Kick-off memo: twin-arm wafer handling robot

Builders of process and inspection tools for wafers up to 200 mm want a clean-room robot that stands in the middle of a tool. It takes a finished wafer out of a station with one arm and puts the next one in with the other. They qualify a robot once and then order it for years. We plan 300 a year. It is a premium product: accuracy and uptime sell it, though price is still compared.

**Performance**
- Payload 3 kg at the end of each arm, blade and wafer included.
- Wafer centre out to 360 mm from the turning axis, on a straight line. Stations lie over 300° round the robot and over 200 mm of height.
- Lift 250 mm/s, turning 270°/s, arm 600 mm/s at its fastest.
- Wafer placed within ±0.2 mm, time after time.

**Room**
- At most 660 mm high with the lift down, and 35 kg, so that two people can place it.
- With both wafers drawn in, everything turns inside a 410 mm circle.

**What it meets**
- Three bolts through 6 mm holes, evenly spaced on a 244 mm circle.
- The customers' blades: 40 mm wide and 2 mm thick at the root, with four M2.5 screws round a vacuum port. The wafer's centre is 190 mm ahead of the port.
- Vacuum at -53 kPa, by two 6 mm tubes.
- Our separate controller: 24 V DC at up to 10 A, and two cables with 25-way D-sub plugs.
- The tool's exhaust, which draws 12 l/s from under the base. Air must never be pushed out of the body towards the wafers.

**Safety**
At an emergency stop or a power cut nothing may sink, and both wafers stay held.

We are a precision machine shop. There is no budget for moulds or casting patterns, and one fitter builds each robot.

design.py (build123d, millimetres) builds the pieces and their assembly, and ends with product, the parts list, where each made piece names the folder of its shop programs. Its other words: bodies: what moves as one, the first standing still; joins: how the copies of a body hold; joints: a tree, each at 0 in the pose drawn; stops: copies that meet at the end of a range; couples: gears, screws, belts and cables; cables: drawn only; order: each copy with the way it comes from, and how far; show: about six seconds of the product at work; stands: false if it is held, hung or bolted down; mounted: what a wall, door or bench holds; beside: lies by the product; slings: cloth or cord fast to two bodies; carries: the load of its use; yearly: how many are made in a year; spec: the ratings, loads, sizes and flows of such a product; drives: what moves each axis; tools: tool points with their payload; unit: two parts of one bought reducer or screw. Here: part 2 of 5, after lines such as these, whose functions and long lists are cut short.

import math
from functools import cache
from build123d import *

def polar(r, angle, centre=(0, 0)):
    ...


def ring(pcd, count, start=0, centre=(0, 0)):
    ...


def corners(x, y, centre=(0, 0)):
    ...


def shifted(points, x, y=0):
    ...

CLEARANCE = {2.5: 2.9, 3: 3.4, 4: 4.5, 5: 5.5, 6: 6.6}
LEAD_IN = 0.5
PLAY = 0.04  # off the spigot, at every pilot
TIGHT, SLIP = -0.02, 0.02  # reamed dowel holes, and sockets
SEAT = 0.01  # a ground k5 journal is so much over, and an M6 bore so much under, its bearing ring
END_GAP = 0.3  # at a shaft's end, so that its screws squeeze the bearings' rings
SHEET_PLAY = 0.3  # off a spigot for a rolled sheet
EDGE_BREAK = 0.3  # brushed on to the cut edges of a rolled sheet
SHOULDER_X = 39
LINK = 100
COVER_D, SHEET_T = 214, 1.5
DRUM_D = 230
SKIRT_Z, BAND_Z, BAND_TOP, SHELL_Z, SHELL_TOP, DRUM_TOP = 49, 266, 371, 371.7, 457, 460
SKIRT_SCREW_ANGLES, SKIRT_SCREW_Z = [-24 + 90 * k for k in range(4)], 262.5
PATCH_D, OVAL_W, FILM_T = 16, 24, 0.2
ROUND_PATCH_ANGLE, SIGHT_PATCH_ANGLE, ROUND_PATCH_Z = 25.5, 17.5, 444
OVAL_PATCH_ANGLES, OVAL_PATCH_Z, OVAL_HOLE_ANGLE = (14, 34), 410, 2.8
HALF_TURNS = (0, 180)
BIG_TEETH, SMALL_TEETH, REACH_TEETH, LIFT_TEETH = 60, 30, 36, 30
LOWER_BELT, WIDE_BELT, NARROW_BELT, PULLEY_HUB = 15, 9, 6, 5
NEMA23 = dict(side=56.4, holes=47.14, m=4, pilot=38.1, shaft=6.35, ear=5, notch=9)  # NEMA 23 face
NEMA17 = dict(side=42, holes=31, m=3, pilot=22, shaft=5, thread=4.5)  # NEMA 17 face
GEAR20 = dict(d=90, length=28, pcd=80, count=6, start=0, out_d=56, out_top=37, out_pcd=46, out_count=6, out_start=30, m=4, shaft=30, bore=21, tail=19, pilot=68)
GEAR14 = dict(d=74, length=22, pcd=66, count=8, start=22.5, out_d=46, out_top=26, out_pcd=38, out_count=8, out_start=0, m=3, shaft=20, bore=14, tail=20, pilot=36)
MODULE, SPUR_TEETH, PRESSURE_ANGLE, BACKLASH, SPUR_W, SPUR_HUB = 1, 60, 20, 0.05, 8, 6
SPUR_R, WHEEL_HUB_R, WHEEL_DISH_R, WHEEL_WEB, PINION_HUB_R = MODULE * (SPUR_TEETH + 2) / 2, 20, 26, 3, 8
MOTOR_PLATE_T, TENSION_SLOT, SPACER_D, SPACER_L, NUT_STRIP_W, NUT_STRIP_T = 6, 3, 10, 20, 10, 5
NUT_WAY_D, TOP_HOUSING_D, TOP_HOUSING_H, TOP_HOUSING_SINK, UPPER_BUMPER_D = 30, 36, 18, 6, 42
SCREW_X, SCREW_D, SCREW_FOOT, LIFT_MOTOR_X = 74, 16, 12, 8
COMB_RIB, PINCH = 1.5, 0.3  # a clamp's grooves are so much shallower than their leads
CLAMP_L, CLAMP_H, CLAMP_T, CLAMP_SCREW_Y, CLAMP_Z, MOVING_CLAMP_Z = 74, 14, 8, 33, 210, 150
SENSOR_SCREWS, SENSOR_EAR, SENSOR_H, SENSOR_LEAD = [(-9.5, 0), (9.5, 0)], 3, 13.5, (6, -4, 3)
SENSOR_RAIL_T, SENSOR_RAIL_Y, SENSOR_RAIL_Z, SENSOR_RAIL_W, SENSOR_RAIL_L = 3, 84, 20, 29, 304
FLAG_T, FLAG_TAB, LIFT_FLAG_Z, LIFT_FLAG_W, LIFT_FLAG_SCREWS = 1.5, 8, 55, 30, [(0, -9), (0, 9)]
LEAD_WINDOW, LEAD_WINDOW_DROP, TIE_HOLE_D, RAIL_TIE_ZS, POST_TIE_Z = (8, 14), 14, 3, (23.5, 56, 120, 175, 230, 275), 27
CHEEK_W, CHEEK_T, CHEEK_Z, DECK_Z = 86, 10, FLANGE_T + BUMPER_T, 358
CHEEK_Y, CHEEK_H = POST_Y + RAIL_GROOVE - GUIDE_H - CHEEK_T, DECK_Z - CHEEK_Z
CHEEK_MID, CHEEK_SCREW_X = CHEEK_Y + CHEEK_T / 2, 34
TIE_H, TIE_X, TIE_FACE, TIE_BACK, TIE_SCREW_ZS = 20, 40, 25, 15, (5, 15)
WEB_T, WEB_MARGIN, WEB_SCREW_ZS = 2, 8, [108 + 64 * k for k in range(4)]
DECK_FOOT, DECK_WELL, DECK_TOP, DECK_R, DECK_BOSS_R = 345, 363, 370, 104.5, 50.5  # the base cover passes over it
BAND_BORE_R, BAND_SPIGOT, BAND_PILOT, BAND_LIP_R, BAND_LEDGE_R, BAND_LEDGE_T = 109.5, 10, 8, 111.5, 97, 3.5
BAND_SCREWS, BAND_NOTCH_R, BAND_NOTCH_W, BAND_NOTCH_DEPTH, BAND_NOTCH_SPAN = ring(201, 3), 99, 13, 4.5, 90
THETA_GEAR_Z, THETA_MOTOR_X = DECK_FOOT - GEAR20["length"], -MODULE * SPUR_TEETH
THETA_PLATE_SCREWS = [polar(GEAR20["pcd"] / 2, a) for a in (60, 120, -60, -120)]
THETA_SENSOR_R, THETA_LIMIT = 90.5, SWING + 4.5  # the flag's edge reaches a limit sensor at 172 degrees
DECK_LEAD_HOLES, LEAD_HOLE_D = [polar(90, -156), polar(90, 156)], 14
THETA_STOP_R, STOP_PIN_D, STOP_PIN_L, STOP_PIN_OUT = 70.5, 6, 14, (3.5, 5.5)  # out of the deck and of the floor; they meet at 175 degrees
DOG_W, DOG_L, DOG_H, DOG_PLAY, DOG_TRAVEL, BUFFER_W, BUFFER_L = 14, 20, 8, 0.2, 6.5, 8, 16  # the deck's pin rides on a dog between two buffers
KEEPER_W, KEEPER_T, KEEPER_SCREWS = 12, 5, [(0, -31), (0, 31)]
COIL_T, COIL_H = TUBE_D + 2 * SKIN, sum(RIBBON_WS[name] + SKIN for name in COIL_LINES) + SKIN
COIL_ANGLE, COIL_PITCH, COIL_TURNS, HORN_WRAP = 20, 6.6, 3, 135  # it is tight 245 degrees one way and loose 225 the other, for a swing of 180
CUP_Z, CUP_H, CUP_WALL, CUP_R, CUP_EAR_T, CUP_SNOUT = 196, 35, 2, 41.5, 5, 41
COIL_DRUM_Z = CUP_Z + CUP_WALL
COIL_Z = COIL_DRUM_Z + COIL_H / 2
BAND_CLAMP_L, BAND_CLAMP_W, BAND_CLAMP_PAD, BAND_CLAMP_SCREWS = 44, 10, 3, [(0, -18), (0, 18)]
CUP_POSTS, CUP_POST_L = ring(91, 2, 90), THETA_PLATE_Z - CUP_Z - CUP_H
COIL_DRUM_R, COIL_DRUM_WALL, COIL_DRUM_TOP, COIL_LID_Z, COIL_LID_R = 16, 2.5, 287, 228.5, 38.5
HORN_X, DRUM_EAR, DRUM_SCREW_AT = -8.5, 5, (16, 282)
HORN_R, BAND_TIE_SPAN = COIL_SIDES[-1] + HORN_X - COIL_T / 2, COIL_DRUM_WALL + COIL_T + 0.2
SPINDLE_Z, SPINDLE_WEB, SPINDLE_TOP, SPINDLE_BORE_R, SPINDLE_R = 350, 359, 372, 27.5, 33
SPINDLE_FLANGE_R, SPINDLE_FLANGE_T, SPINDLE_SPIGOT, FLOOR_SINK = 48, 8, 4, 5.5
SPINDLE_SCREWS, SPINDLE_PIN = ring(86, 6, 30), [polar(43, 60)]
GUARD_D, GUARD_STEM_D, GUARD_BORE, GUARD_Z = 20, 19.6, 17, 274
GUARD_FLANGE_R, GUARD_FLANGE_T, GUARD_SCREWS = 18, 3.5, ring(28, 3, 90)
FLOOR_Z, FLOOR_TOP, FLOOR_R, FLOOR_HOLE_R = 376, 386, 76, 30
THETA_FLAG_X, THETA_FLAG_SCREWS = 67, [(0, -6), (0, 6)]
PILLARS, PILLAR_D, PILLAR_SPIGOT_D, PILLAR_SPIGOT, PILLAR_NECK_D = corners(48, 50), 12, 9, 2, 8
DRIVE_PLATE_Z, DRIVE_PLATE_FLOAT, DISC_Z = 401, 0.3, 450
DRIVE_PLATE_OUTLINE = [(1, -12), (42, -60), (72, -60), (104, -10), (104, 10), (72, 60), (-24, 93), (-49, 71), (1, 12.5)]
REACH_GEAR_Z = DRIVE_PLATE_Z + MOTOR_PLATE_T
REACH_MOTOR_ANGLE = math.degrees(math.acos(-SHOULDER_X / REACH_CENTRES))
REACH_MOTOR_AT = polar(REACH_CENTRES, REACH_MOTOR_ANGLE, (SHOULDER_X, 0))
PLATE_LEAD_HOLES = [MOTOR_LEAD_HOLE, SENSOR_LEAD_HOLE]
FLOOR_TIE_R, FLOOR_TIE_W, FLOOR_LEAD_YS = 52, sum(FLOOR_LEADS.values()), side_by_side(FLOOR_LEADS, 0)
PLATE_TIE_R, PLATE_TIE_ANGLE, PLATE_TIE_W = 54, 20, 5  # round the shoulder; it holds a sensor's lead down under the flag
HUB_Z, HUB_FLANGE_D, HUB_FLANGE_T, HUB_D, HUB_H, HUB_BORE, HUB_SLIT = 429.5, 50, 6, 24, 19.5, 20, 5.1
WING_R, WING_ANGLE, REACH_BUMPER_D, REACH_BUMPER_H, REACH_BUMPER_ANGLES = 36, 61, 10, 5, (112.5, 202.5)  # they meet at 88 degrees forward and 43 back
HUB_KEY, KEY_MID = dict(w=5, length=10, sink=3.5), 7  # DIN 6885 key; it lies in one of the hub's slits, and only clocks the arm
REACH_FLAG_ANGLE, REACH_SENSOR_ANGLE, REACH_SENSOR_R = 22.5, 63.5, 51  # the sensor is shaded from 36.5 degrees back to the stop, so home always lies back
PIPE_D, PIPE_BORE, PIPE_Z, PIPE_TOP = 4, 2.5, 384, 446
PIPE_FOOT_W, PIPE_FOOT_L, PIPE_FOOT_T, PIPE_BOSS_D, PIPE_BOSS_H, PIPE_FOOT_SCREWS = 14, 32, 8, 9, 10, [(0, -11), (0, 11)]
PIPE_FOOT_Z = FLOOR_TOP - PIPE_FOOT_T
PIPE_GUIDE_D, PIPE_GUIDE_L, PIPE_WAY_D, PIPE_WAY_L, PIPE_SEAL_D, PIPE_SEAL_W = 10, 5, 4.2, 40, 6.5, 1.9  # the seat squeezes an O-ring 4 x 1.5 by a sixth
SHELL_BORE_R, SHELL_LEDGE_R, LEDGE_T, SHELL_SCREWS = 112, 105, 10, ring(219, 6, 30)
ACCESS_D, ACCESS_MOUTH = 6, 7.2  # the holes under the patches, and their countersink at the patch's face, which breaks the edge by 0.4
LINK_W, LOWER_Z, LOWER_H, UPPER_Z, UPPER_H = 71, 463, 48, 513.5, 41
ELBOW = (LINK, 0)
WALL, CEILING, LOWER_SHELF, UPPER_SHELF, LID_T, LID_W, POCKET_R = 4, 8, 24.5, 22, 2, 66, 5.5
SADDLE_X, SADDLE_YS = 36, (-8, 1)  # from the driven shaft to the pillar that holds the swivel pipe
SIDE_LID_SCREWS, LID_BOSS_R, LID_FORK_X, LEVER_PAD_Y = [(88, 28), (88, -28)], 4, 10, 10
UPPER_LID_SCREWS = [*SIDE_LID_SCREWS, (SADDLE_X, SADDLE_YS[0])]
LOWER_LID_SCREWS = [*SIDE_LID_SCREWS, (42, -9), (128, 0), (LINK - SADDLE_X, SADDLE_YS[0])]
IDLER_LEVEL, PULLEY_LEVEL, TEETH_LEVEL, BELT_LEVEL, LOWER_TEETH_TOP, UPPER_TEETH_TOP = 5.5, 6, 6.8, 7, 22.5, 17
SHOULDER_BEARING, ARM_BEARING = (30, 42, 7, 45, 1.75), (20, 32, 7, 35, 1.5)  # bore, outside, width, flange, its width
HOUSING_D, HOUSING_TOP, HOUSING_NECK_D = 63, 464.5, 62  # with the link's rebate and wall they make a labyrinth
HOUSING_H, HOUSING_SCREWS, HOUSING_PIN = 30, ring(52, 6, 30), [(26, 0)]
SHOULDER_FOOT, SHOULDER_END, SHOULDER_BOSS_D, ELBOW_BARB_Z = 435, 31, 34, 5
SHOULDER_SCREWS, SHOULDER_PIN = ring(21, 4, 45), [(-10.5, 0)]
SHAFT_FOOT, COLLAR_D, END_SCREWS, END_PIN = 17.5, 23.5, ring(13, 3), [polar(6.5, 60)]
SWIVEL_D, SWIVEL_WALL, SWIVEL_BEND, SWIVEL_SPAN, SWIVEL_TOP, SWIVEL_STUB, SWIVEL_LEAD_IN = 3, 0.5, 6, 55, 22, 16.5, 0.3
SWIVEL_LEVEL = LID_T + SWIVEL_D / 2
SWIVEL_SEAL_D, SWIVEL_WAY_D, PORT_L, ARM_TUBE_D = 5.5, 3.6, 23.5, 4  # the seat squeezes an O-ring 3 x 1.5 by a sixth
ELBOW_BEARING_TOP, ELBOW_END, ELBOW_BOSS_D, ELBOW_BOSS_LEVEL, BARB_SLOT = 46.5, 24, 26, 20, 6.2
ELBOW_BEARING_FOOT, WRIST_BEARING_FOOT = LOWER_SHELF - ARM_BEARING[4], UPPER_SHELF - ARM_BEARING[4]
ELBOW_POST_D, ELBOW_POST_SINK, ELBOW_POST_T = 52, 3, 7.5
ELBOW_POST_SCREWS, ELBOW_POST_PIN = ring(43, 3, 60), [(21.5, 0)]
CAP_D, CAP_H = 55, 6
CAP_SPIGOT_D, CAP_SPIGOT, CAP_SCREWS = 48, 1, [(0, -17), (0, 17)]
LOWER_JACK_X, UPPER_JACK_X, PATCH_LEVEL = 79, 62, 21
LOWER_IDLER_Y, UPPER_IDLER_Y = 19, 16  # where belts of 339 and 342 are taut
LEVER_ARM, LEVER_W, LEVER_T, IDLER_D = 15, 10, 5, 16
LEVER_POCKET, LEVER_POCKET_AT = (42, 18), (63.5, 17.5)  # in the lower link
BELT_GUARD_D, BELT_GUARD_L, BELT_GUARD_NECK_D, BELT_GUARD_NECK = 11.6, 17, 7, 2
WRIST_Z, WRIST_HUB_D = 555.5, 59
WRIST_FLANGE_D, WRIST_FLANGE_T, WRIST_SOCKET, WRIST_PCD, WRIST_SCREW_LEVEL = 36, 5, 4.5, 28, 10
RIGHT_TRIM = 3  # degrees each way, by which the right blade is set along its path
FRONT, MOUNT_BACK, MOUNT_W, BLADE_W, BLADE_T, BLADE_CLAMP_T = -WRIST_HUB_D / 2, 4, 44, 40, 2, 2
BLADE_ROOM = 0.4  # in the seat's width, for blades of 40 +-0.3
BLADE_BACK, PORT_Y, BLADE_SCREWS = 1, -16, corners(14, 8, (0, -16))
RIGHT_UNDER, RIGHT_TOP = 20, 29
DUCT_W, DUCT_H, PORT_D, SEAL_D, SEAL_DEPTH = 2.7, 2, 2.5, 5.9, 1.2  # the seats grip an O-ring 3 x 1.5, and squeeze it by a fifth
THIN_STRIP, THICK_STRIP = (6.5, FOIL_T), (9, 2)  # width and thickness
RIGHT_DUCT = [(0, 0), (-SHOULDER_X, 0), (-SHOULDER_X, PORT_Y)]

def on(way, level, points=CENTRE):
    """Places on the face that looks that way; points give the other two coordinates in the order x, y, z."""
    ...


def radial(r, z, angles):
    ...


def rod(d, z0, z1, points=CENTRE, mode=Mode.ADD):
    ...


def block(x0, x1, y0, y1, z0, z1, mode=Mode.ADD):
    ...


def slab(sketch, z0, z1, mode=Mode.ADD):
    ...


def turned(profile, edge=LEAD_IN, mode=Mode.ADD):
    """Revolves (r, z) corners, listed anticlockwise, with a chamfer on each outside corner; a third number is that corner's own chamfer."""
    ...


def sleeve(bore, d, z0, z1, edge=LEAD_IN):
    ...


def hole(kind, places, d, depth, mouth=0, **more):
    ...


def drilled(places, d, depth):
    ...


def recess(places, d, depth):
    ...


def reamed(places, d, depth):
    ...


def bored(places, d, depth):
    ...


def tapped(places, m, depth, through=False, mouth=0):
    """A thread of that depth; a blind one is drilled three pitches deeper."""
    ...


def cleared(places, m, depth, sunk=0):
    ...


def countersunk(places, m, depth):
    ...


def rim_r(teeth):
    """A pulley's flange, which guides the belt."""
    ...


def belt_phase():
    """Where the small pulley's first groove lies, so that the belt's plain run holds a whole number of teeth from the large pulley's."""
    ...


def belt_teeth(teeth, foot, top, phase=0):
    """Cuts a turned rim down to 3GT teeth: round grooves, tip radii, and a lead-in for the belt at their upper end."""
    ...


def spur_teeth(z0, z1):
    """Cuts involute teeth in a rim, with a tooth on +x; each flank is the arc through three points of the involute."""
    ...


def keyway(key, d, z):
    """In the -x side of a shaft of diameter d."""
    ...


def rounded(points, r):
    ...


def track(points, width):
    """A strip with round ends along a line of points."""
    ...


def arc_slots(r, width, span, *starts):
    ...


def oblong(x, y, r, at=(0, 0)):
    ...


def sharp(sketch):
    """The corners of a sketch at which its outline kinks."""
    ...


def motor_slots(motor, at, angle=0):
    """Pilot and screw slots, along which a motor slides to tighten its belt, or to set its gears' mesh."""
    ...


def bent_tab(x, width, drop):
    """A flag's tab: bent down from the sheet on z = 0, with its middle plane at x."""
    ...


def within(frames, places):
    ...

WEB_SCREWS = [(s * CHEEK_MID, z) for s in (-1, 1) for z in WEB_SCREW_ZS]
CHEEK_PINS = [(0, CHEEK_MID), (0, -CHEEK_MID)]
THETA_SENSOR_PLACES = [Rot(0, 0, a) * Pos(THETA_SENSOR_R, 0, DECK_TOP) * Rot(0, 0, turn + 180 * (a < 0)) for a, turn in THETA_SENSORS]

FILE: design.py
def make_carriage_web():
    """Closes the two cheeks to a channel; x runs across it, and y is the height over the floor."""
    low, high = WEB_SCREW_ZS[0] - WEB_MARGIN, WEB_SCREW_ZS[-1] + WEB_MARGIN
    with BuildPart() as web:
        slab(oblong(2 * (CHEEK_Y + CHEEK_T), high - low, 3, (0, (low + high) / 2)), 0, WEB_T)
        cleared(on("+Z", WEB_T, WEB_SCREWS), 4, WEB_T)
    return web.part


def make_tie_bar():
    """Joins the cheeks; its notch takes the moving cable clamp."""
    with BuildPart() as tie:
        with BuildSketch():
            with Locations((TIE_BACK, 0)):
                Rectangle(TIE_X - TIE_BACK, 2 * CHEEK_Y, align=(Align.MIN, Align.CENTER))
            with Locations((TIE_FACE, 0)):
                RectangleRounded(TIE_X, CLAMP_L + 11, 5.5, align=(Align.MIN, Align.CENTER), mode=Mode.SUBTRACT)
        extrude(amount=TIE_H)
        for way, s in (("+Y", 1), ("-Y", -1)):
            tapped(on(way, s * CHEEK_Y, [(CHEEK_SCREW_X, z) for z in TIE_SCREW_ZS]), 4, 11)
        tapped(on("-X", TIE_BACK, [(s * CLAMP_SCREW_Y, TIE_H / 2) for s in (-1, 1)]), 3, TIE_FACE - TIE_BACK, through=True)
    return tie.part


def make_lift_flag():
    reach = SENSOR_RAIL_Y - CHEEK_MID
    with BuildPart() as flag:
        block(-CHEEK_T / 2, reach - 2 * FLAG_T, -LIFT_FLAG_W / 2, LIFT_FLAG_W / 2, 0, FLAG_T)
        bent_tab(reach, LIFT_FLAG_W, FLAG_TAB)
        cleared(on("+Z", FLAG_T, LIFT_FLAG_SCREWS), 3, FLAG_T)
    return flag.part


def make_deck():
    """Carries the rotation gear, and stands 1 clear of the spindle all round; z = 0 is its lowest face."""
    under, well, top = (z - DECK_FOOT for z in (DECK_Z, DECK_WELL, DECK_TOP))
    pilot, room = (GEAR20["pilot"] + SLIP) / 2, SPINDLE_FLANGE_R + 1
    with BuildPart() as deck:
        turned([(pilot, 0), (DECK_BOSS_R, 0), (DECK_BOSS_R, under), (DECK_R - PLAY / 2, under), (DECK_R - PLAY / 2, top), (room, top), (room, well), (pilot, well)])
        slab(oblong(DOG_W + DOG_PLAY, DOG_L + 2 * BUFFER_L, 3.1, (-THETA_STOP_R, 0)), under, under + DOG_H + DOG_PLAY, Mode.SUBTRACT)
        slab(track([(-THETA_STOP_R, s * DOG_TRAVEL) for s in (-1, 1)], STOP_PIN_D + 0.6), under, top, Mode.SUBTRACT)
        tapped(on("-Z", 0, case_screws(GEAR20)), 4, 10)
        tapped(on("+Z", top, BAND_SCREWS + shifted(KEEPER_SCREWS, -THETA_STOP_R)), 3, top - under, through=True)
        tapped(within([Pos(0, 0, -DECK_FOOT)], within(THETA_SENSOR_PLACES, on("+Z", 0, SENSOR_SCREWS))), 3, top - under, through=True)
        cleared(on("+Z", top, corners(CHEEK_SCREW_X, CHEEK_MID)), 5, top - under, sunk=5.5)
        reamed(on("+Z", top, CHEEK_PINS), 4 + SLIP, top - under)
        drilled(on("+Z", top, DECK_LEAD_HOLES), LEAD_HOLE_D, top - under)
        drilled(on("+Z", top, [(SCREW_X, 0)]), TOP_HOUSING_D + 4, top - under)  # passes the top housing, with the lift down
    return deck.part


def make_stop_dog():
    """Slides in the deck with the stop pin; from full speed a buffer takes the 3.8 J of turret and drive in 5.9 mm, with 1.3 kN."""
    with BuildPart() as dog:
        slab(oblong(DOG_W, DOG_L, 1), 0, DOG_H)
        reamed(on("+Z", DOG_H), STOP_PIN_D + TIGHT, DOG_H)
    return dog.part


def make_dog_keeper():
    with BuildPart() as keeper:
        slab(track(KEEPER_SCREWS, KEEPER_W), 0, KEEPER_T)
        cleared(on("+Z", KEEPER_T, KEEPER_SCREWS), 3, KEEPER_T)
    return keeper.part


def make_middle_band():
    """Goes on from above, and hangs by its ledge, whose notch passes the sensors; z = 0 is the seam to the skirt."""
    r, spigot, seat, top = DRUM_D / 2, (DRUM_D - SHEET_PLAY) / 2 - SHEET_T, DECK_TOP - BAND_Z, BAND_TOP - BAND_Z
    ledge, pilot = seat + BAND_LEDGE_T, DECK_R + PLAY
    with BuildPart() as band:
        turned([(BAND_BORE_R, -BAND_SPIGOT), (spigot, -BAND_SPIGOT), (spigot, 0), (r, 0, 0.2), (r, top, 0.3), (BAND_LIP_R, top), (BAND_LIP_R, ledge),
                (BAND_LEDGE_R, ledge), (BAND_LEDGE_R, seat), (pilot, seat), (pilot, seat - BAND_PILOT), (BAND_BORE_R, seat - BAND_PILOT)])
        slab(arc_slots(BAND_NOTCH_R, BAND_NOTCH_W, BAND_NOTCH_SPAN, 180 - BAND_NOTCH_SPAN / 2), ledge - BAND_NOTCH_DEPTH, ledge, Mode.SUBTRACT)
        cleared(on("+Z", ledge, BAND_SCREWS), 3, BAND_LEDGE_T)
        tapped(radial(spigot, SKIRT_SCREW_Z - BAND_Z, SKIRT_SCREW_ANGLES), 3, spigot - BAND_BORE_R + 0.1, through=True)
    return band.part


def make_skirt():
    with BuildPart() as skirt:
        sleeve(DRUM_D - 2 * SHEET_T, DRUM_D, 0, BAND_Z - SKIRT_Z, edge=EDGE_BREAK)
        cleared(radial(DRUM_D / 2, SKIRT_SCREW_Z - SKIRT_Z, SKIRT_SCREW_ANGLES), 3, 2 * SHEET_T)
    return skirt.part


def make_rotation_motor_plate():
    """It is open at -x, so that the motor comes out sideways with its pinion."""
    half = [(28, 51), (-20, 51), (-45, 32), (THETA_MOTOR_X - 32, 32)]
    with BuildPart() as plate:
        slab(rounded(half + [(x, -y) for x, y in reversed(half)], 6), 0, MOTOR_PLATE_T)
        slab(motor_slots(NEMA23, (THETA_MOTOR_X, 0)), 0, MOTOR_PLATE_T, Mode.SUBTRACT)
        block(2 * THETA_MOTOR_X, THETA_MOTOR_X, -PINION_HUB_R - 1, PINION_HUB_R + 1, 0, MOTOR_PLATE_T, Mode.SUBTRACT)
        drilled(on("+Z", MOTOR_PLATE_T), GUARD_D + 4, MOTOR_PLATE_T)
        cleared(on("+Z", MOTOR_PLATE_T, THETA_PLATE_SCREWS), 4, MOTOR_PLATE_T)
        tapped(on("+Z", MOTOR_PLATE_T, CUP_POSTS), 3, MOTOR_PLATE_T, through=True)
    return plate.part


WHEEL_SCREW_ANGLES = (0, 90)


def make_rotation_wheel():
    """On the rotation gear's input shaft, round the cables; it outlasts the acetal pinion, which is the part that wears."""
    bore, web, top = (GEAR20["shaft"] + SLIP) / 2, SPUR_HUB + WHEEL_WEB, SPUR_HUB + SPUR_W
    with BuildPart() as wheel:
        turned([(bore, 0), (WHEEL_HUB_R, 0), (WHEEL_HUB_R, SPUR_HUB), (SPUR_R, SPUR_HUB), (SPUR_R, top), (WHEEL_DISH_R, top), (WHEEL_DISH_R, web), (bore, web)], edge=0.3)
        spur_teeth(SPUR_HUB, top)
        tapped(radial(WHEEL_HUB_R, SPUR_HUB / 2, WHEEL_SCREW_ANGLES), 3, WHEEL_HUB_R - bore + 0.2, through=True)
    return wheel.part


BAND_CLAMP = on("+X", CUP_WALL - CUP_R, [(CUP_SNOUT - BAND_CLAMP_W / 2, COIL_Z)])


def make_coil_cup():
    """Hangs under the rotation motor's plate. The band stands on its floor, and leaves toward +y along the snout, to which it is clamped."""
    inside, ears = CUP_R - CUP_WALL, [polar(math.hypot(*CUP_POSTS[0]), a - COIL_ANGLE) for a in (90, -90)]
    with BuildPart() as cup:
        rod(2 * CUP_R, 0, CUP_H)
        slab(track(ears, 10), CUP_H - CUP_EAR_T, CUP_H)
        block(-CUP_R, -inside, 0, CUP_SNOUT, 0, CUP_H)
        block(-inside - BAND_CLAMP_PAD, -inside, CUP_SNOUT - BAND_CLAMP_W, CUP_SNOUT, *(COIL_Z - CUP_Z + s * BAND_CLAMP_L / 2 for s in (-1, 1)))
        rod(2 * inside, CUP_WALL, CUP_H, mode=Mode.SUBTRACT)
        rod(2 * COIL_DRUM_R + 2, 0, CUP_WALL, mode=Mode.SUBTRACT)
        block(-inside, COIL_T + 2 - inside, 0, CUP_SNOUT, CUP_WALL, CUP_H, Mode.SUBTRACT)
        cleared(on("+Z", CUP_H, ears), 3, CUP_EAR_T)
        cleared(within([Pos(0, 0, -CUP_Z) * BAND_CLAMP[0]], on("+Z", 0, BAND_CLAMP_SCREWS)), 3, BAND_CLAMP_PAD)
    return cup.part


def make_band_clamp():
    """Pinches the whole height of the band against the cup's snout."""
    with BuildPart() as clamp:
        block(-BAND_CLAMP_W / 2, BAND_CLAMP_W / 2, -BAND_CLAMP_L / 2, BAND_CLAMP_L / 2, 0, CLAMP_T)
        block(-BAND_CLAMP_W / 2, BAND_CLAMP_W / 2, -COIL_H / 2 - 0.1, COIL_H / 2 + 0.1, 0, COIL_T - PINCH, Mode.SUBTRACT)
        tapped(on("-Z", 0, BAND_CLAMP_SCREWS), 3, CLAMP_T, through=True)
    return clamp.part


def make_coil_drum():
    """Clamped to the guard tube, it turns with the turret. The band ends round the horn, and its lines go up inside; z counts from the floor."""
    foot, r, inside, socket, neck = COIL_DRUM_Z, COIL_DRUM_R, COIL_DRUM_R - COIL_DRUM_WALL, GUARD_STEM_D / 2 + 0.1, GUARD_STEM_D / 2 + COIL_DRUM_WALL
    (screw_x, screw_z), cone = DRUM_SCREW_AT, (GUARD_Z - 19, GUARD_Z - 9)
    with BuildPart() as drum:
        turned([(inside, foot), (r, foot), (r, COIL_LID_Z), (COIL_LID_R, COIL_LID_Z), (COIL_LID_R, COIL_LID_Z + CUP_WALL), (r, COIL_LID_Z + CUP_WALL), (r, cone[0]), (neck, cone[1]),
                (neck, COIL_DRUM_TOP), (socket, COIL_DRUM_TOP), (socket, GUARD_Z), (GUARD_BORE / 2, GUARD_Z), (GUARD_BORE / 2, cone[1]), (inside, cone[0])])
        block(-r, HORN_X + 2, -r, 0, foot, COIL_LID_Z, Mode.SUBTRACT)
        rod(2 * HORN_R, foot, foot + COIL_H, [(HORN_X, 0)])
        rod(2 * (HORN_R - COIL_DRUM_WALL), foot, foot + COIL_H, [(HORN_X, 0)], Mode.SUBTRACT)
        block(socket + 0.5, screw_x + DRUM_EAR, -DRUM_EAR, DRUM_EAR, screw_z - DRUM_EAR, COIL_DRUM_TOP)
        block(0, screw_x + DRUM_EAR, -0.75, 0.75, cone[1], COIL_DRUM_TOP, Mode.SUBTRACT)
        cleared(on("+Y", DRUM_EAR, [DRUM_SCREW_AT]), 3, 2 * DRUM_EAR)
    return drum.part


# ======== Turret

ARM_FRAMES = [Rot(0, 0, a) * Pos(SHOULDER_X, 0, 0) for a in HALF_TURNS]  # right, left
REACH_MOTOR_FRAMES = [Rot(0, 0, a) * Pos(*REACH_MOTOR_AT) * Rot(0, 0, REACH_MOTOR_ANGLE) for a in HALF_TURNS]
FLAG_FRAMES = [frame * Rot(0, 0, s * REACH_FLAG_ANGLE) for frame, s in zip(ARM_FRAMES, (1, -1))]
REACH_SENSOR_FRAMES = [frame * Rot(0, 0, s * REACH_SENSOR_ANGLE) * Pos(REACH_SENSOR_R, 0, 0) * Rot(0, 0, a) for frame, s, a in zip(ARM_FRAMES, (1, -1), HALF_TURNS)]
FLOOR_TIE_FRAMES = [Rot(0, 0, a + REACH_MOTOR_ANGLE) * Pos(FLOOR_TIE_R, 0, 0) for a in HALF_TURNS]
PLATE_TIE_SEATS = [Rot(0, 0, s * PLATE_TIE_ANGLE) * Pos(PLATE_TIE_R, 0, 0) for s in (1, -1)]  # from the shoulder; right, left


def tie_holes(frames, level, width, depth):
    drilled(within(frames, on("+Z", level, ring(width + 1, 2))), TIE_HOLE_D, depth)


def case_screws(gear):
    return ring(gear["pcd"], gear["count"], gear["start"])


def output_screws(gear):
    return ring(gear["out_pcd"], gear["out_count"], gear["out_start"])


def make_spindle():
    """Carries the turret on the rotation gear's output flange, whose cross-roller bearing is the turret's only one: it is allowed
    a tilting moment of 90 N m, and takes 30 with both payloads out and 38 as the lift stops. A socket 4 deep centres it."""
    web, top, sink = (z - SPINDLE_Z for z in (SPINDLE_WEB, SPINDLE_TOP, THETA_GEAR_Z + GEAR20["out_top"]))
    pilot, spigot, under = (GEAR20["out_d"] + SLIP) / 2, FLOOR_HOLE_R - PLAY / 2, top - SPINDLE_FLANGE_T
    with BuildPart() as spindle:
        turned([(GUARD_D / 2, sink), (pilot, sink), (pilot, 0), (SPINDLE_R, 0), (SPINDLE_R, under), (SPINDLE_FLANGE_R, under), (SPINDLE_FLANGE_R, top),
                (spigot, top), (spigot, top + SPINDLE_SPIGOT), (SPINDLE_BORE_R, top + SPINDLE_SPIGOT), (SPINDLE_BORE_R, web), (GUARD_D / 2, web)])
        cleared(on("+Z", web, output_screws(GEAR20)), 4, web - sink)
        tapped(on("+Z", web, GUARD_SCREWS), 3, web - sink, through=True)
        tapped(on("+Z", top, SPINDLE_SCREWS), 4, SPINDLE_FLANGE_T, through=True)
        reamed(on("+Z", top, SPINDLE_PIN), 4 + TIGHT, SPINDLE_FLANGE_T)
    return spindle.part


def make_guard_tube():
    """Keeps the cables off the gear's input shaft, and turns the coil's drum. Its head, pressed into the spindle, centres it,
    and three screws through its flange drive it; z = 0 is under the flange."""
    foot, seat = GUARD_Z - SPINDLE_WEB, (GUARD_D + 0.09) / 2
    with BuildPart() as tube:
        turned([(GUARD_BORE / 2, foot), (GUARD_STEM_D / 2, foot), (GUARD_STEM_D / 2, -5), (seat, -4), (seat, 0),
                (GUARD_FLANGE_R, 0), (GUARD_FLANGE_R, GUARD_FLANGE_T), (GUARD_BORE / 2, GUARD_FLANGE_T, 1)], edge=0.4)
        cleared(on("+Z", GUARD_FLANGE_T, GUARD_SCREWS), 3, GUARD_FLANGE_T)
    return tube.part


def make_turret_floor():
    """z = 0 lies on the spindle, whose spigot centres it."""
    under, top = FLOOR_Z - SPINDLE_TOP, FLOOR_TOP - SPINDLE_TOP
    with BuildPart() as floor:
        turned([(FLOOR_HOLE_R, 0), (SPINDLE_FLANGE_R, 0), (SPINDLE_FLANGE_R, under), (FLOOR_R, under), (FLOOR_R, top), (FLOOR_HOLE_R, top)])
        slab(oblong(2 * SHOULDER_X + PIPE_FOOT_W + 0.1, PIPE_FOOT_L + 0.1, 3.1), top - PIPE_FOOT_T, top, Mode.SUBTRACT)  # seats of the pipes' feet
        tapped(within(ARM_FRAMES, on("+Z", top - PIPE_FOOT_T, PIPE_FOOT_SCREWS)), 3, top - PIPE_FOOT_T, through=True)
        cleared(on("+Z", top, SPINDLE_SCREWS), 4, top, sunk=FLOOR_SINK)
        reamed(on("+Z", top, SPINDLE_PIN), 4 + SLIP, top)
        tapped(on("+Z", top, PILLARS), 5, top - under, through=True)
        bored(on("+Z", top, PILLARS), PILLAR_SPIGOT_D, PILLAR_SPIGOT + 0.3)
        tapped(on("+Z", top, shifted(THETA_FLAG_SCREWS, THETA_FLAG_X)), 3, top - under, through=True)
        reamed(on("+Z", top, [(THETA_STOP_R, 0)]), STOP_PIN_D + TIGHT, top - under)
        tie_holes(within(FLOOR_TIE_FRAMES, [Rot(0, 0, 90)]), top, FLOOR_TIE_W, top - under)
    return floor.part

def make_rotation_flag():
    reach = THETA_SENSOR_R - THETA_FLAG_X
    with BuildPart() as flag:
        half = [(-5, -11), (5, -11), (12, -FLAG_TAB / 2), (reach - 2 * FLAG_T, -FLAG_TAB / 2)]
        with BuildSketch():
            Polygon(*half, *[(x, -y) for x, y in reversed(half)], align=None)
        extrude(amount=FLAG_T)
        bent_tab(reach, FLAG_TAB, 9)
        cleared(on("+Z", FLAG_T, THETA_FLAG_SCREWS), 3, FLAG_T)
    return flag.part


def make_pipe_foot():
    """Holds the vacuum pipe upright, clear of the reach gear's input shaft all round; the tube comes to a barb at -x."""
    top = PIPE_FOOT_T + PIPE_BOSS_H
    with BuildPart() as foot:
        slab(oblong(PIPE_FOOT_W, PIPE_FOOT_L, 3.5), 0, PIPE_FOOT_T)
        rod(PIPE_BOSS_D, PIPE_FOOT_T, top)
        recess(on("+Z", top), PIPE_D + 0.1, PIPE_FOOT_Z + top - PIPE_Z)
        drilled(on("+Z", top), PORT_D, top - PIPE_FOOT_T / 2 + 1)
        tapped(on("-X", -PIPE_FOOT_W / 2, [(0, PIPE_FOOT_T / 2)]), 3, 5.5)
        cleared(on("+Z", PIPE_FOOT_T, PIPE_FOOT_SCREWS), 3, PIPE_FOOT_T, sunk=3.2)
    return foot.part


def make_lower_pillar():
    """Its neck goes loosely through the drive plate, and centres the upper pillar."""
    bore, spigot, neck, r = CLEARANCE[5] / 2, (PILLAR_SPIGOT_D - PLAY) / 2, (PILLAR_NECK_D - PLAY) / 2, PILLAR_D / 2
    length, top = DRIVE_PLATE_Z - FLOOR_TOP, REACH_GEAR_Z + PILLAR_SPIGOT - FLOOR_TOP
    with BuildPart() as post:
        turned([(bore, -PILLAR_SPIGOT), (spigot, -PILLAR_SPIGOT), (spigot, 0), (r, 0), (r, length), (neck, length), (neck, top), (bore, top)], edge=0.3)
    return post.part


def make_upper_pillar():
    bore, spigot, socket, r = CLEARANCE[5] / 2, (PILLAR_SPIGOT_D - PLAY) / 2, PILLAR_NECK_D / 2, PILLAR_D / 2
    floor, length = PILLAR_SPIGOT + END_GAP, DISC_Z - REACH_GEAR_Z
    with BuildPart() as post:
        turned([(bore, floor), (socket, floor), (socket, 0), (r, 0), (r, length), (spigot, length), (spigot, length + PILLAR_SPIGOT), (bore, length + PILLAR_SPIGOT)], edge=0.3)
    return post.part


def make_drive_plate():
    """One for each arm, with seats for the sensor on either hand. It floats on its two pillars until the shoulder shaft,
    entering the hub, has centred the gear; then the through screws clamp it."""
    t, arm = MOTOR_PLATE_T, ARM_FRAMES[:1]
    seats = within(arm, [Rot(0, 0, s * REACH_SENSOR_ANGLE) * Pos(REACH_SENSOR_R, 0, 0) for s in (1, -1)])
    with BuildPart() as plate:
        slab(rounded(DRIVE_PLATE_OUTLINE, 6), 0, t)
        slab(motor_slots(NEMA17, REACH_MOTOR_AT, REACH_MOTOR_ANGLE), 0, t, Mode.SUBTRACT)
        drilled(on("+Z", t, PLATE_LEAD_HOLES), LEAD_HOLE_D, t)
        bored(within(arm, on("+Z", t)), GEAR14["pilot"] + PLAY, t)
        drilled(on("+Z", t, PILLARS[:2]), PILLAR_NECK_D + 2 * DRIVE_PLATE_FLOAT, t)
        cleared(within(arm, on("+Z", t, case_screws(GEAR14))), 3, t)
        tapped(within(seats, on("+Z", t, SENSOR_SCREWS)), 3, t, through=True)
        tie_holes(within(arm, PLATE_TIE_SEATS), t, PLATE_TIE_W, t)
    return plate.part


def make_coupling_hub():
    """A socket 3.5 deep centres it on the gear's output flange. A collar squeezes its slit sleeve on to the shoulder shaft, for 28 N m;
    its wing is the arm's hard stop."""
    sink, pilot = REACH_GEAR_Z + GEAR14["out_top"] - HUB_Z, (GEAR14["out_d"] + SLIP) / 2
    with BuildPart() as hub:
        turned([(HUB_BORE / 2, sink), (pilot, sink), (pilot, 0), (WING_R, 0), (WING_R, HUB_FLANGE_T), (HUB_D / 2, HUB_FLANGE_T), (HUB_D / 2, HUB_H), (HUB_BORE / 2, HUB_H)], edge=0.3)
        with BuildSketch() as beside_wing:
            Circle(WING_R + 1)
            Circle(HUB_FLANGE_D / 2, mode=Mode.SUBTRACT)
            Polygon((0, 0), polar(3 * WING_R, -WING_ANGLE), polar(3 * WING_R, WING_ANGLE), align=None, mode=Mode.SUBTRACT)
            fillet(beside_wing.vertices().sort_by_distance((0, 0, 0))[:2], 3.2)
        slab(beside_wing.sketch, 0, HUB_FLANGE_T, Mode.SUBTRACT)
        for x, y in ((HUB_D, HUB_SLIT / 2), (HUB_SLIT / 2, HUB_D)):
            block(-x, x, -y, y, HUB_FLANGE_T, HUB_H, Mode.SUBTRACT)
        cleared(on("+Z", HUB_FLANGE_T, output_screws(GEAR14)), 3, HUB_FLANGE_T - sink)
    return hub.part


def make_reach_flag():
    """Held by all of the hub's screws; it touches nothing from stop to stop."""
    with BuildPart() as flag:
        half = [(15, -17), (REACH_SENSOR_R - 4 * FLAG_T, -FLAG_TAB / 2), (REACH_SENSOR_R - 2 * FLAG_T, -FLAG_TAB / 2)]
        with BuildSketch():
            Circle(HUB_FLANGE_D / 2)
            Polygon(*half, *[(x, -y) for x, y in reversed(half)], align=None)
            Circle(HUB_D / 2 + 0.5, mode=Mode.SUBTRACT)
        extrude(amount=FLAG_T)
        bent_tab(REACH_SENSOR_R, FLAG_TAB, 22)
        cleared(on("+Z", FLAG_T, ring(GEAR14["out_pcd"], GEAR14["out_count"], REACH_FLAG_ANGLE)), 3, FLAG_T)
    return flag.part


def make_top_disc():
    lip, top = SHELL_TOP - DISC_Z, DRUM_TOP - DISC_Z
    with BuildPart() as disc:
        turned([(0, 0), (SHELL_LEDGE_R - PLAY, 0), (SHELL_LEDGE_R - PLAY, lip), (DRUM_D / 2, lip, 0.3), (DRUM_D / 2, top), (0, top)])
        bored(within(ARM_FRAMES, on("+Z", top)), HOUSING_D + PLAY, top - lip)
        recess(within(ARM_FRAMES, on("+Z", lip)), SHOULDER_BEARING[3] + 1, 2.2)
        recess(within(ARM_FRAMES, on("+Z", lip - 2.2)), 36, lip - 2.2)
        cleared(within(ARM_FRAMES, on("+Z", lip, HOUSING_SCREWS)), 3, lip)
        reamed(within(ARM_FRAMES, on("+Z", lip, HOUSING_PIN)), 3 + SLIP, lip)
        cleared(on("+Z", top, PILLARS), 5, top, sunk=5.2)
        countersunk(on("+Z", top, SHELL_SCREWS), 3, top - lip)
        bored(on("-Z", 0, PILLARS), PILLAR_SPIGOT_D, PILLAR_SPIGOT + 0.3)
    return disc.part


def make_turret_shell():
    r, top, face = DRUM_D / 2, SHELL_TOP - SHELL_Z, DRUM_D / 2 + FILM_T
    with BuildPart() as shell:
        turned([(SHELL_BORE_R, 0), (r, 0, 0.3), (r, top, 0.3), (SHELL_LEDGE_R, top), (SHELL_LEDGE_R, top - LEDGE_T), (SHELL_BORE_R, top - LEDGE_T)])
        tapped(on("+Z", top, SHELL_SCREWS), 3, 7)
        ways = [a + b for a in (ROUND_PATCH_ANGLE, SIGHT_PATCH_ANGLE) for b in HALF_TURNS]
        hole("drill", radial(face, ROUND_PATCH_Z - SHELL_Z, ways), ACCESS_D, face - SHELL_BORE_R + 0.3, ACCESS_MOUTH)  # for the key to a hub's clamp screw, and to see it by
        pairs = [a + b + s * OVAL_HOLE_ANGLE for a in OVAL_PATCH_ANGLES for b in HALF_TURNS for s in (-1, 1)]
        hole("drill", radial(face, OVAL_PATCH_Z - SHELL_Z, pairs), ACCESS_D, face - SHELL_BORE_R + 0.3, ACCESS_MOUTH)
    return shell.part


# ======== Arms

SHOULDER_BOSS_LEVEL = SHELL_TOP + HOUSING_H + SHOULDER_BEARING[4] - LOWER_Z
SHOULDER_COLLAR_TOP = SHELL_TOP - SHOULDER_BEARING[4]


def make_shoulder_housing():
    """Holds the shoulder bearings, and is the fixed pulley of the lower belt."""
    bore, ring_top = (SHOULDER_BEARING[1] - SEAT) / 2, HOUSING_TOP - SHELL_TOP
    foot, top = (LOWER_Z + level - SHELL_TOP for level in (TEETH_LEVEL, LOWER_TEETH_TOP))
    with BuildPart() as housing:
        turned([(bore, 0), (HOUSING_D / 2, 0), (HOUSING_D / 2, ring_top - LEAD_IN), (HOUSING_NECK_D / 2, ring_top), (HOUSING_NECK_D / 2, foot), (rim_r(BIG_TEETH), foot),
                (rim_r(BIG_TEETH), top, 0), (25, top), (25, HOUSING_H), (bore, HOUSING_H)])
        belt_teeth(BIG_TEETH, foot, top)
        tapped(on("-Z", 0, HOUSING_SCREWS), 3, 7)
        reamed(on("-Z", 0, HOUSING_PIN), 3 + TIGHT, 5)
    return housing.part


def make_shoulder_shaft():
    """It is the vacuum's way too: its foot plugs over the turret's pipe, and turns on it in an O-ring."""
    end, collar, top = HUB_Z + HUB_H + 0.5 - SHOULDER_FOOT, SHOULDER_COLLAR_TOP - SHOULDER_FOOT, LOWER_Z + SHOULDER_END - SHOULDER_FOOT
    stub, seat = (HUB_BORE - SLIP) / 2, (SHOULDER_BEARING[0] + SEAT) / 2
    with BuildPart() as shaft:
        turned([(0, 0), (stub, 0, 1), (stub, end), (seat + 1.75, end), (seat + 1.75, collar), (seat, collar), (seat, top), (0, top)])
        keyway(HUB_KEY, HUB_BORE, KEY_MID)
        bored(on("-Z", 0), PIPE_GUIDE_D, PIPE_GUIDE_L)
        recess(on("-Z", PIPE_GUIDE_L), PIPE_SEAL_D, PIPE_SEAL_W)
        recess(on("-Z", PIPE_GUIDE_L), PIPE_WAY_D, PIPE_WAY_L - PIPE_GUIDE_L)
        drilled(on("+Z", top), PORT_D, top - PIPE_WAY_L + 1)
        tapped(on("+Z", top), 3, 4.5)
        tapped(on("+Z", top, SHOULDER_SCREWS), 4, 9)
        reamed(on("+Z", top, SHOULDER_PIN), 3 + TIGHT, 5)
    return shaft.part


def make_pipe_guide():
    """Pressed into the shoulder shaft's foot: it keeps the O-ring in, and its cone finds the pipe."""
    bore, r = PIPE_WAY_D / 2, (PIPE_GUIDE_D + 0.08) / 2
    with BuildPart() as guide:
        turned([(bore, 0, 1.5), (r, 0), (r, PIPE_GUIDE_L), (bore, PIPE_GUIDE_L)], edge=0.2)
    return guide.part


def bearing_spacer(bearing, span):
    """Between the inner rings of a pair whose outer faces stand span apart; the fitter laps it 0.02 short of the measured gap, for preload."""
    with BuildPart() as spacer:
        sleeve(bearing[0] + 0.1, bearing[0] + 3.5, 0, span - 2 * bearing[2], edge=0.3)
    return spacer.part


def make_shoulder_spacer():
    return bearing_spacer(SHOULDER_BEARING, HOUSING_H + 2 * SHOULDER_BEARING[4])


def make_elbow_spacer():
    return bearing_spacer(ARM_BEARING, ELBOW_BEARING_TOP - ELBOW_BEARING_FOOT)


def make_wrist_spacer():
    return bearing_spacer(ARM_BEARING, UPPER_H - WRIST_BEARING_FOOT)


def link_outline(width):
    return track([(0, 0), ELBOW], width)


def link_room(jack_x, lid_screws, *keep):
    """The room inside a link's walls, lid bosses and jack-screw pad, or only so much of it as the shapes cover."""
    with BuildSketch() as room:
        add(link_outline(LINK_W - 2 * WALL))
        if keep:
            add(keep[0].fuse(*keep[1:]), mode=Mode.INTERSECT)
        with Locations(*lid_screws[:-1]):
            Circle(LID_BOSS_R, mode=Mode.SUBTRACT)
        add(track([(lid_screws[-1][0], y) for y in SADDLE_YS], 2 * LID_BOSS_R), mode=Mode.SUBTRACT)  # the last screw goes into the saddle
        end, pad = lid_screws[0][0], LINK_W / 2 - 2 * WALL
        Polygon((jack_x - 18, LINK_W / 2), (jack_x - 4, pad), (end, pad), (end, LINK_W / 2), align=None, mode=Mode.SUBTRACT)
        fillet(sharp(room.sketch_local), POCKET_R)
    return room.sketch


def lever_level(belt):
    """The top of a belt's idler, and the underside of its lever."""
    return BELT_LEVEL + belt + 1


def link_shell(height, shelf, jack_x, lid_screws, boss_at, boss_d, boss_level):
    """What both links share: open below, with a belt room, a deeper room round the boss that sits on the driving shaft,
    and a saddle with a groove for the swivel pipe, which the lid shuts."""
    inside, saddle_x = LINK_W / 2 - WALL, lid_screws[-1][0]
    toward = math.copysign(1, saddle_x - boss_at[0])
    with BuildPart() as shell:
        slab(link_outline(LINK_W), 0, height)
        chamfer(shell.edges().filter_by(Plane.XY), 0.5)
        slab(link_outline(LID_W + 0.3), 0, LID_T, Mode.SUBTRACT)
        slab(link_room(jack_x, lid_screws), LID_T, shelf, Mode.SUBTRACT)
        x0, x1 = sorted((boss_at[0], saddle_x - toward * (LID_BOSS_R + 2)))
        beside = Face(Wire.make_polygon([(x0, -LINK_W), (x1, -LINK_W), (x1, LEVER_PAD_Y), (x0, LEVER_PAD_Y)]))
        round_boss = Pos(*boss_at) * Rot(0, 0, 180 * (toward < 0)) * Face(Wire.make_circle(inside))
        slab(link_room(jack_x, lid_screws, round_boss, beside), shelf, height - CEILING, Mode.SUBTRACT)
        rod(boss_d, boss_level, height - CEILING, [boss_at])
        slab(track([boss_at, (boss_at[0] + toward * (boss_d / 2 + 2), 0)], BARB_SLOT), boss_level, height - CEILING, Mode.SUBTRACT)
        slab(track([(saddle_x + s * LID_BOSS_R, 0) for s in (-1.5, 1.5)], SWIVEL_D + 0.1), LID_T, LID_T + SWIVEL_D, Mode.SUBTRACT)
        tapped(on("-Z", LID_T, lid_screws), 2.5, 6)
    return shell.part


def lever_threads(belt, jack_x, idler_y, wall_y):
    """For a tension lever's pivot, and for its jack screw."""
    tapped(on("-Z", lever_level(belt) + LEVER_T, [(jack_x - 2 * LEVER_ARM, idler_y)]), 3, 8)
    tapped(on("+Y", LINK_W / 2, [(jack_x, lever_level(belt) + LEVER_T / 2)]), 4, LINK_W / 2 - wall_y + 0.5, through=True)


def make_lower_link():
    seat, socket = LOWER_H - ELBOW_POST_SINK, SHOULDER_END + END_GAP
    with BuildPart() as link:
        add(link_shell(LOWER_H, LOWER_SHELF, LOWER_JACK_X, LOWER_LID_SCREWS, (0, 0), SHOULDER_BOSS_D, SHOULDER_BOSS_LEVEL))
        slab(oblong(*LEVER_POCKET, 3.2, LEVER_POCKET_AT), LOWER_SHELF, lever_level(LOWER_BELT) + LEVER_T, Mode.SUBTRACT)
        lever_threads(LOWER_BELT, LOWER_JACK_X, LOWER_IDLER_Y, LEVER_POCKET_AT[1] + LEVER_POCKET[1] / 2)
        bored(on("-Z", SHOULDER_BOSS_LEVEL), SHOULDER_BEARING[0] + SEAT + SLIP, socket - SHOULDER_BOSS_LEVEL)
        reamed(on("-Z", socket, SHOULDER_PIN), 3 + SLIP, 5)
        bored(on("-Z", LOWER_SHELF, [ELBOW]), ARM_BEARING[1] - SEAT, LOWER_H - LOWER_SHELF)
        cleared(on("+Z", LOWER_H, SHOULDER_SCREWS), 4, LOWER_H - socket, sunk=4.5)
        bored(on("+Z", LOWER_H, [ELBOW]), ELBOW_POST_D + 2 * PLAY, ELBOW_POST_SINK)
        cleared(on("+Z", seat, shifted(ELBOW_POST_SCREWS, LINK)), 3, seat - LOWER_SHELF)
        reamed(on("+Z", seat, shifted(ELBOW_POST_PIN, LINK)), 3 + TIGHT, 5)
    return link.part


def make_upper_link():
    seat = UPPER_H - CAP_SPIGOT
    with BuildPart() as link:
        add(link_shell(UPPER_H, UPPER_SHELF, UPPER_JACK_X, UPPER_LID_SCREWS, ELBOW, ELBOW_BOSS_D, ELBOW_BOSS_LEVEL))
        lever_threads(WIDE_BELT, UPPER_JACK_X, UPPER_IDLER_Y, LINK_W / 2 - 2 * WALL)
        bored(on("-Z", ELBOW_BOSS_LEVEL, [ELBOW]), ARM_BEARING[0] + SEAT + SLIP, ELBOW_END - ELBOW_BOSS_LEVEL)
        reamed(on("-Z", ELBOW_END, shifted(END_PIN, LINK)), 3 + SLIP, 5)
        bored(on("-Z", UPPER_SHELF), ARM_BEARING[1] - SEAT, UPPER_H - UPPER_SHELF)
        recess(on("+Z", UPPER_H), ARM_BEARING[3] + 0.5, ARM_BEARING[4])
        recess(on("+Z", UPPER_H, [ELBOW]), CAP_SPIGOT_D + 0.1, CAP_SPIGOT)
        cleared(on("+Z", seat, shifted(END_SCREWS, LINK)), 3, seat - ELBOW_END)
        tapped(on("+Z", seat, shifted(CAP_SCREWS, LINK)), 3, CEILING - CAP_SPIGOT, through=True)
    return link.part


def lid(at, d, screws):
    """Closes a link from below, with a narrow gap round the fixed pulley's foot, over which it passes once the belt is on."""
    with BuildPart() as plate:
        slab(link_outline(LID_W), 0, LID_T)
        rod(d + 1, 0, LID_T, [at], Mode.SUBTRACT)
        countersunk(on("-Z", 0, screws), 2.5, LID_T)
    return plate.part


def make_lower_lid():
    """It ends in a fork, as the shoulder housing fills the link's end."""
    with BuildPart() as plate:
        add(lid((0, 0), HOUSING_D, LOWER_LID_SCREWS))
        block(-LID_W, LID_FORK_X, -LID_W, LID_W, 0, LID_T, Mode.SUBTRACT)
    return plate.part


def make_upper_lid():
    return lid(ELBOW, ELBOW_POST_D, UPPER_LID_SCREWS)


def shaft_end(way, level):
    tapped(on(way, level, END_SCREWS), 3, 12 if way == "+Z" else 8)
    reamed(on(way, level, END_PIN), 3 + TIGHT, 5)


def vacuum_way(top):
    """Through a shaft, whose foot turns on a swivel pipe in an O-ring."""
    recess(on("-Z", 0), SWIVEL_WAY_D, top - PORT_L + 0.5)
    recess(on("-Z", 0), SWIVEL_SEAL_D, PIPE_SEAL_W)
    drilled(on("+Z", top), PORT_D, PORT_L)


def make_elbow_shaft():
    collar, top = ELBOW_BEARING_TOP - SHAFT_FOOT, UPPER_Z + ELBOW_END - LOWER_Z - SHAFT_FOOT
    r = (ARM_BEARING[0] + SEAT) / 2
    with BuildPart() as shaft:
        turned([(0, 0), (r, 0), (r, collar), (COLLAR_D / 2, collar), (COLLAR_D / 2, collar + 2), (r, collar + 2), (r, top), (0, top)])
        shaft_end("-Z", 0)
        shaft_end("+Z", top)
        vacuum_way(top)
        tapped(on("+Z", top), 3, 4.5)
    return shaft.part


def make_wrist_shaft():
    collar, top = UPPER_H - SHAFT_FOOT, WRIST_Z + WRIST_SOCKET - UPPER_Z - SHAFT_FOOT
    r, flange = (ARM_BEARING[0] + SEAT) / 2, (WRIST_FLANGE_D - PLAY) / 2
    with BuildPart() as shaft:
        turned([(0, 0), (r, 0), (r, collar), (COLLAR_D / 2, collar, 0), (COLLAR_D / 2, top - WRIST_FLANGE_T), (flange, top - WRIST_FLANGE_T), (flange, top), (0, top)])
        shaft_end("-Z", 0)
        tapped(on("+Z", top, ring(WRIST_PCD, 4, 45)), 3, WRIST_FLANGE_T, through=True)
        vacuum_way(top)
        recess(on("+Z", top), SEAL_D, SEAL_DEPTH)
    return shaft.part


def make_swivel_pipe():
    """Takes the vacuum under a driven pulley, 1 clear of its rim. It stands still in its link; the shaft turns on its longer leg,
    and the link's tube is pushed over the other."""
    with BuildPart() as pipe:
        with BuildLine(Plane.XZ) as way:
            FilletPolyline((0, SWIVEL_TOP), (0, SWIVEL_LEVEL), (SWIVEL_SPAN, SWIVEL_LEVEL), (SWIVEL_SPAN, SWIVEL_STUB), radius=SWIVEL_BEND)
        with BuildSketch(Plane.XY.offset(SWIVEL_TOP)) as section:
            Circle(SWIVEL_D / 2)
            Circle(SWIVEL_D / 2 - SWIVEL_WALL, mode=Mode.SUBTRACT)
        sweep(section.sketch, way.line)
        chamfer([end.outer_wire().edge() for end in pipe.faces().filter_by(GeomType.PLANE)], SWIVEL_LEAD_IN)
    return pipe.part


PULLEY_DISH = 6  # room for the screw heads and the swivel pipe's bend
PULLEY_FLOOR = SHAFT_FOOT - 1  # clear of the shaft's end; the flange of the pipe's bush lies between, and keeps the O-ring in
TUBE_BUSH = dict(bore=SWIVEL_D + 0.06, d=4.5, length=5, flange_d=7.5, flange_t=0.75)


def driven_pulley(teeth, teeth_top, bearing_foot, dish_d, phase=0):
    """Screwed under a shaft; its hub presses the lower bearing's inner ring."""
    foot, top, end, hub = (level - PULLEY_LEVEL for level in (TEETH_LEVEL, teeth_top, PULLEY_FLOOR, bearing_foot))
    bore, pilot = TUBE_BUSH["d"] / 2, (ARM_BEARING[0] + SEAT + SLIP) / 2
    with BuildPart() as pulley:
        turned([(bore, PULLEY_DISH), (dish_d / 2, PULLEY_DISH), (dish_d / 2, 0), (rim_r(teeth), 0, 0.3), (rim_r(teeth), top, 0),
                (COLLAR_D / 2 + 0.8, top), (COLLAR_D / 2, hub), (pilot, hub), (pilot, end), (bore, end)])
        belt_teeth(teeth, foot, top, phase)
        cleared(on("+Z", end, END_SCREWS), 3, end - PULLEY_DISH)
        reamed(on("+Z", end, END_PIN), 3 + SLIP, end - PULLEY_DISH)
    return pulley.part


def make_elbow_pulley():
    return driven_pulley(SMALL_TEETH, LOWER_TEETH_TOP, ELBOW_BEARING_FOOT, 20, belt_phase())


def make_wrist_pulley():
    return driven_pulley(BIG_TEETH, UPPER_TEETH_TOP, WRIST_BEARING_FOOT, 48)


def make_elbow_post():
    """Fixed to the lower link, round the elbow shaft: the fixed pulley of the upper belt."""
    foot, top = (UPPER_Z + level - LOWER_Z - LOWER_H + ELBOW_POST_SINK for level in (TEETH_LEVEL, UPPER_TEETH_TOP))
    bore, collar, flange, neck = ARM_BEARING[0] / 2 + 0.5, COLLAR_D / 2 + 0.75, ARM_BEARING[3] / 2 + 0.25, rim_r(SMALL_TEETH)
    with BuildPart() as post:
        turned([(bore, 4), (collar, 4), (collar, 2), (flange, 2), (flange, 0), (ELBOW_POST_D / 2, 0), (ELBOW_POST_D / 2, ELBOW_POST_T),
                (neck, ELBOW_POST_T), (neck, top, 0), (bore, top)])
        belt_teeth(SMALL_TEETH, foot, top, belt_phase())
        tapped(on("+Z", ELBOW_POST_T, ELBOW_POST_SCREWS), 3, ELBOW_POST_T, through=True)
        reamed(on("+Z", ELBOW_POST_T, ELBOW_POST_PIN), 3 + SLIP, ELBOW_POST_T)
    return post.part


def make_elbow_cap():
    """z = 0 lies on the link."""
    with BuildPart() as cap:
        turned([(0, -CAP_SPIGOT + 0.2), (CAP_SPIGOT_D / 2, -CAP_SPIGOT + 0.2), (CAP_SPIGOT_D / 2, 0), (CAP_D / 2, 0, 0.2), (CAP_D / 2, CAP_H, 1.5), (0, CAP_H)])
        recess(on("-Z", -CAP_SPIGOT + 0.2), 22, 3.5)
        countersunk(on("+Z", CAP_H, CAP_SCREWS), 3, CAP_H + CAP_SPIGOT - 0.2)
    return cap.part


def make_tension_lever():
    """Swings stiffly about a snug screw at the origin; the jack screw pushes its far end, and the idler hangs from its middle."""
    with BuildPart() as lever:
        with BuildSketch():
            with Locations((LEVER_ARM - 0.5, 0)):
                RectangleRounded(2 * LEVER_ARM + LEVER_W - 1, LEVER_W, 1.5)
        extrude(amount=LEVER_T)
        cleared(on("-Z", 0), 3, LEVER_T, sunk=3)
        tapped(on("-Z", 0, [(LEVER_ARM, 0)]), 4, LEVER_T, through=True)
    return lever.part


def make_belt_guard():
    """Two stand behind the lower belt on the elbow pulley, half a tooth's height from its back, so that it cannot jump; z = 0 is the foot."""
    bore, r, neck, shoulder = CLEARANCE[3] / 2, BELT_GUARD_D / 2, BELT_GUARD_NECK_D / 2, BELT_GUARD_L - BELT_GUARD_NECK
    with BuildPart() as guard:
        turned([(bore, 0), (r, 0), (r, shoulder), (neck, shoulder), (neck, BELT_GUARD_L), (bore, BELT_GUARD_L)], edge=0.3)
    return guard.part


# ======== Wrists

def wrist_socket(duct_top):
    """Sits on the wrist shaft's flange; an O-ring in the flange seals the bore that goes up to the duct."""
    bored(on("-Z", 0), WRIST_FLANGE_D, WRIST_SOCKET)
    drilled(on("-Z", WRIST_SOCKET), PORT_D, duct_top - DUCT_H - WRIST_SOCKET)


def duct(line, strip, level, top):
    """A vacuum duct, and the rebate for the bonded strip that closes it flush with level."""
    width, t = strip
    slab(track(line, width + 0.3), level - t, top, Mode.SUBTRACT)
    slab(track(line, DUCT_W), level - t - DUCT_H, level, Mode.SUBTRACT)


def blade_seat(x):
    with BuildSketch() as seat:
        with Locations((x, BLADE_BACK)):
            RectangleRounded(BLADE_W + BLADE_ROOM, WRIST_HUB_D, 3.5, align=(Align.CENTER, Align.MAX))
    return seat.sketch


def tangent_point(point, r):
    """Where a line from a point at -x meets the back of a circle about the origin."""
    return polar(r, math.degrees(math.atan2(point[1], point[0]) - math.acos(r / math.hypot(*point))))


def setting_slots(width, start, span):
    """Under the four screws that clamp a block to its wrist shaft."""
    return arc_slots(WRIST_PCD / 2, width, span, *[45 + start + 90 * k for k in range(4)])


def make_right_wrist_block():
    end, floor = -SHOULDER_X - MOUNT_W / 2, RIGHT_TOP - BLADE_T
    with BuildPart() as wrist:
        rod(WRIST_HUB_D, 0, RIGHT_TOP)
        with BuildSketch(Plane.XY.offset(RIGHT_UNDER)):
            Polygon((end, FRONT), (0, FRONT), tangent_point((end, MOUNT_BACK), -FRONT), (end, MOUNT_BACK), align=None)
        extrude(amount=RIGHT_TOP - RIGHT_UNDER)
        slab(blade_seat(-SHOULDER_X), floor, RIGHT_TOP, Mode.SUBTRACT)
        duct(RIGHT_DUCT, THICK_STRIP, floor, RIGHT_TOP)
        wrist_socket(floor - THICK_STRIP[1])
        slab(setting_slots(CLEARANCE[3], -RIGHT_TRIM, 2 * RIGHT_TRIM), 0, WRIST_SCREW_LEVEL + 1, Mode.SUBTRACT)
        recess(on("+Z", RIGHT_TOP, ring(WRIST_PCD, 4, 45)), 7.5, RIGHT_TOP - WRIST_SCREW_LEVEL)
        for at in shifted(BLADE_SCREWS, -SHOULDER_X):
            tapped(on("+Z", floor, [at]), 2.5, floor - RIGHT_UNDER, through=math.hypot(*at) > WRIST_HUB_D / 2)  # blind over the hub
    return wrist.part
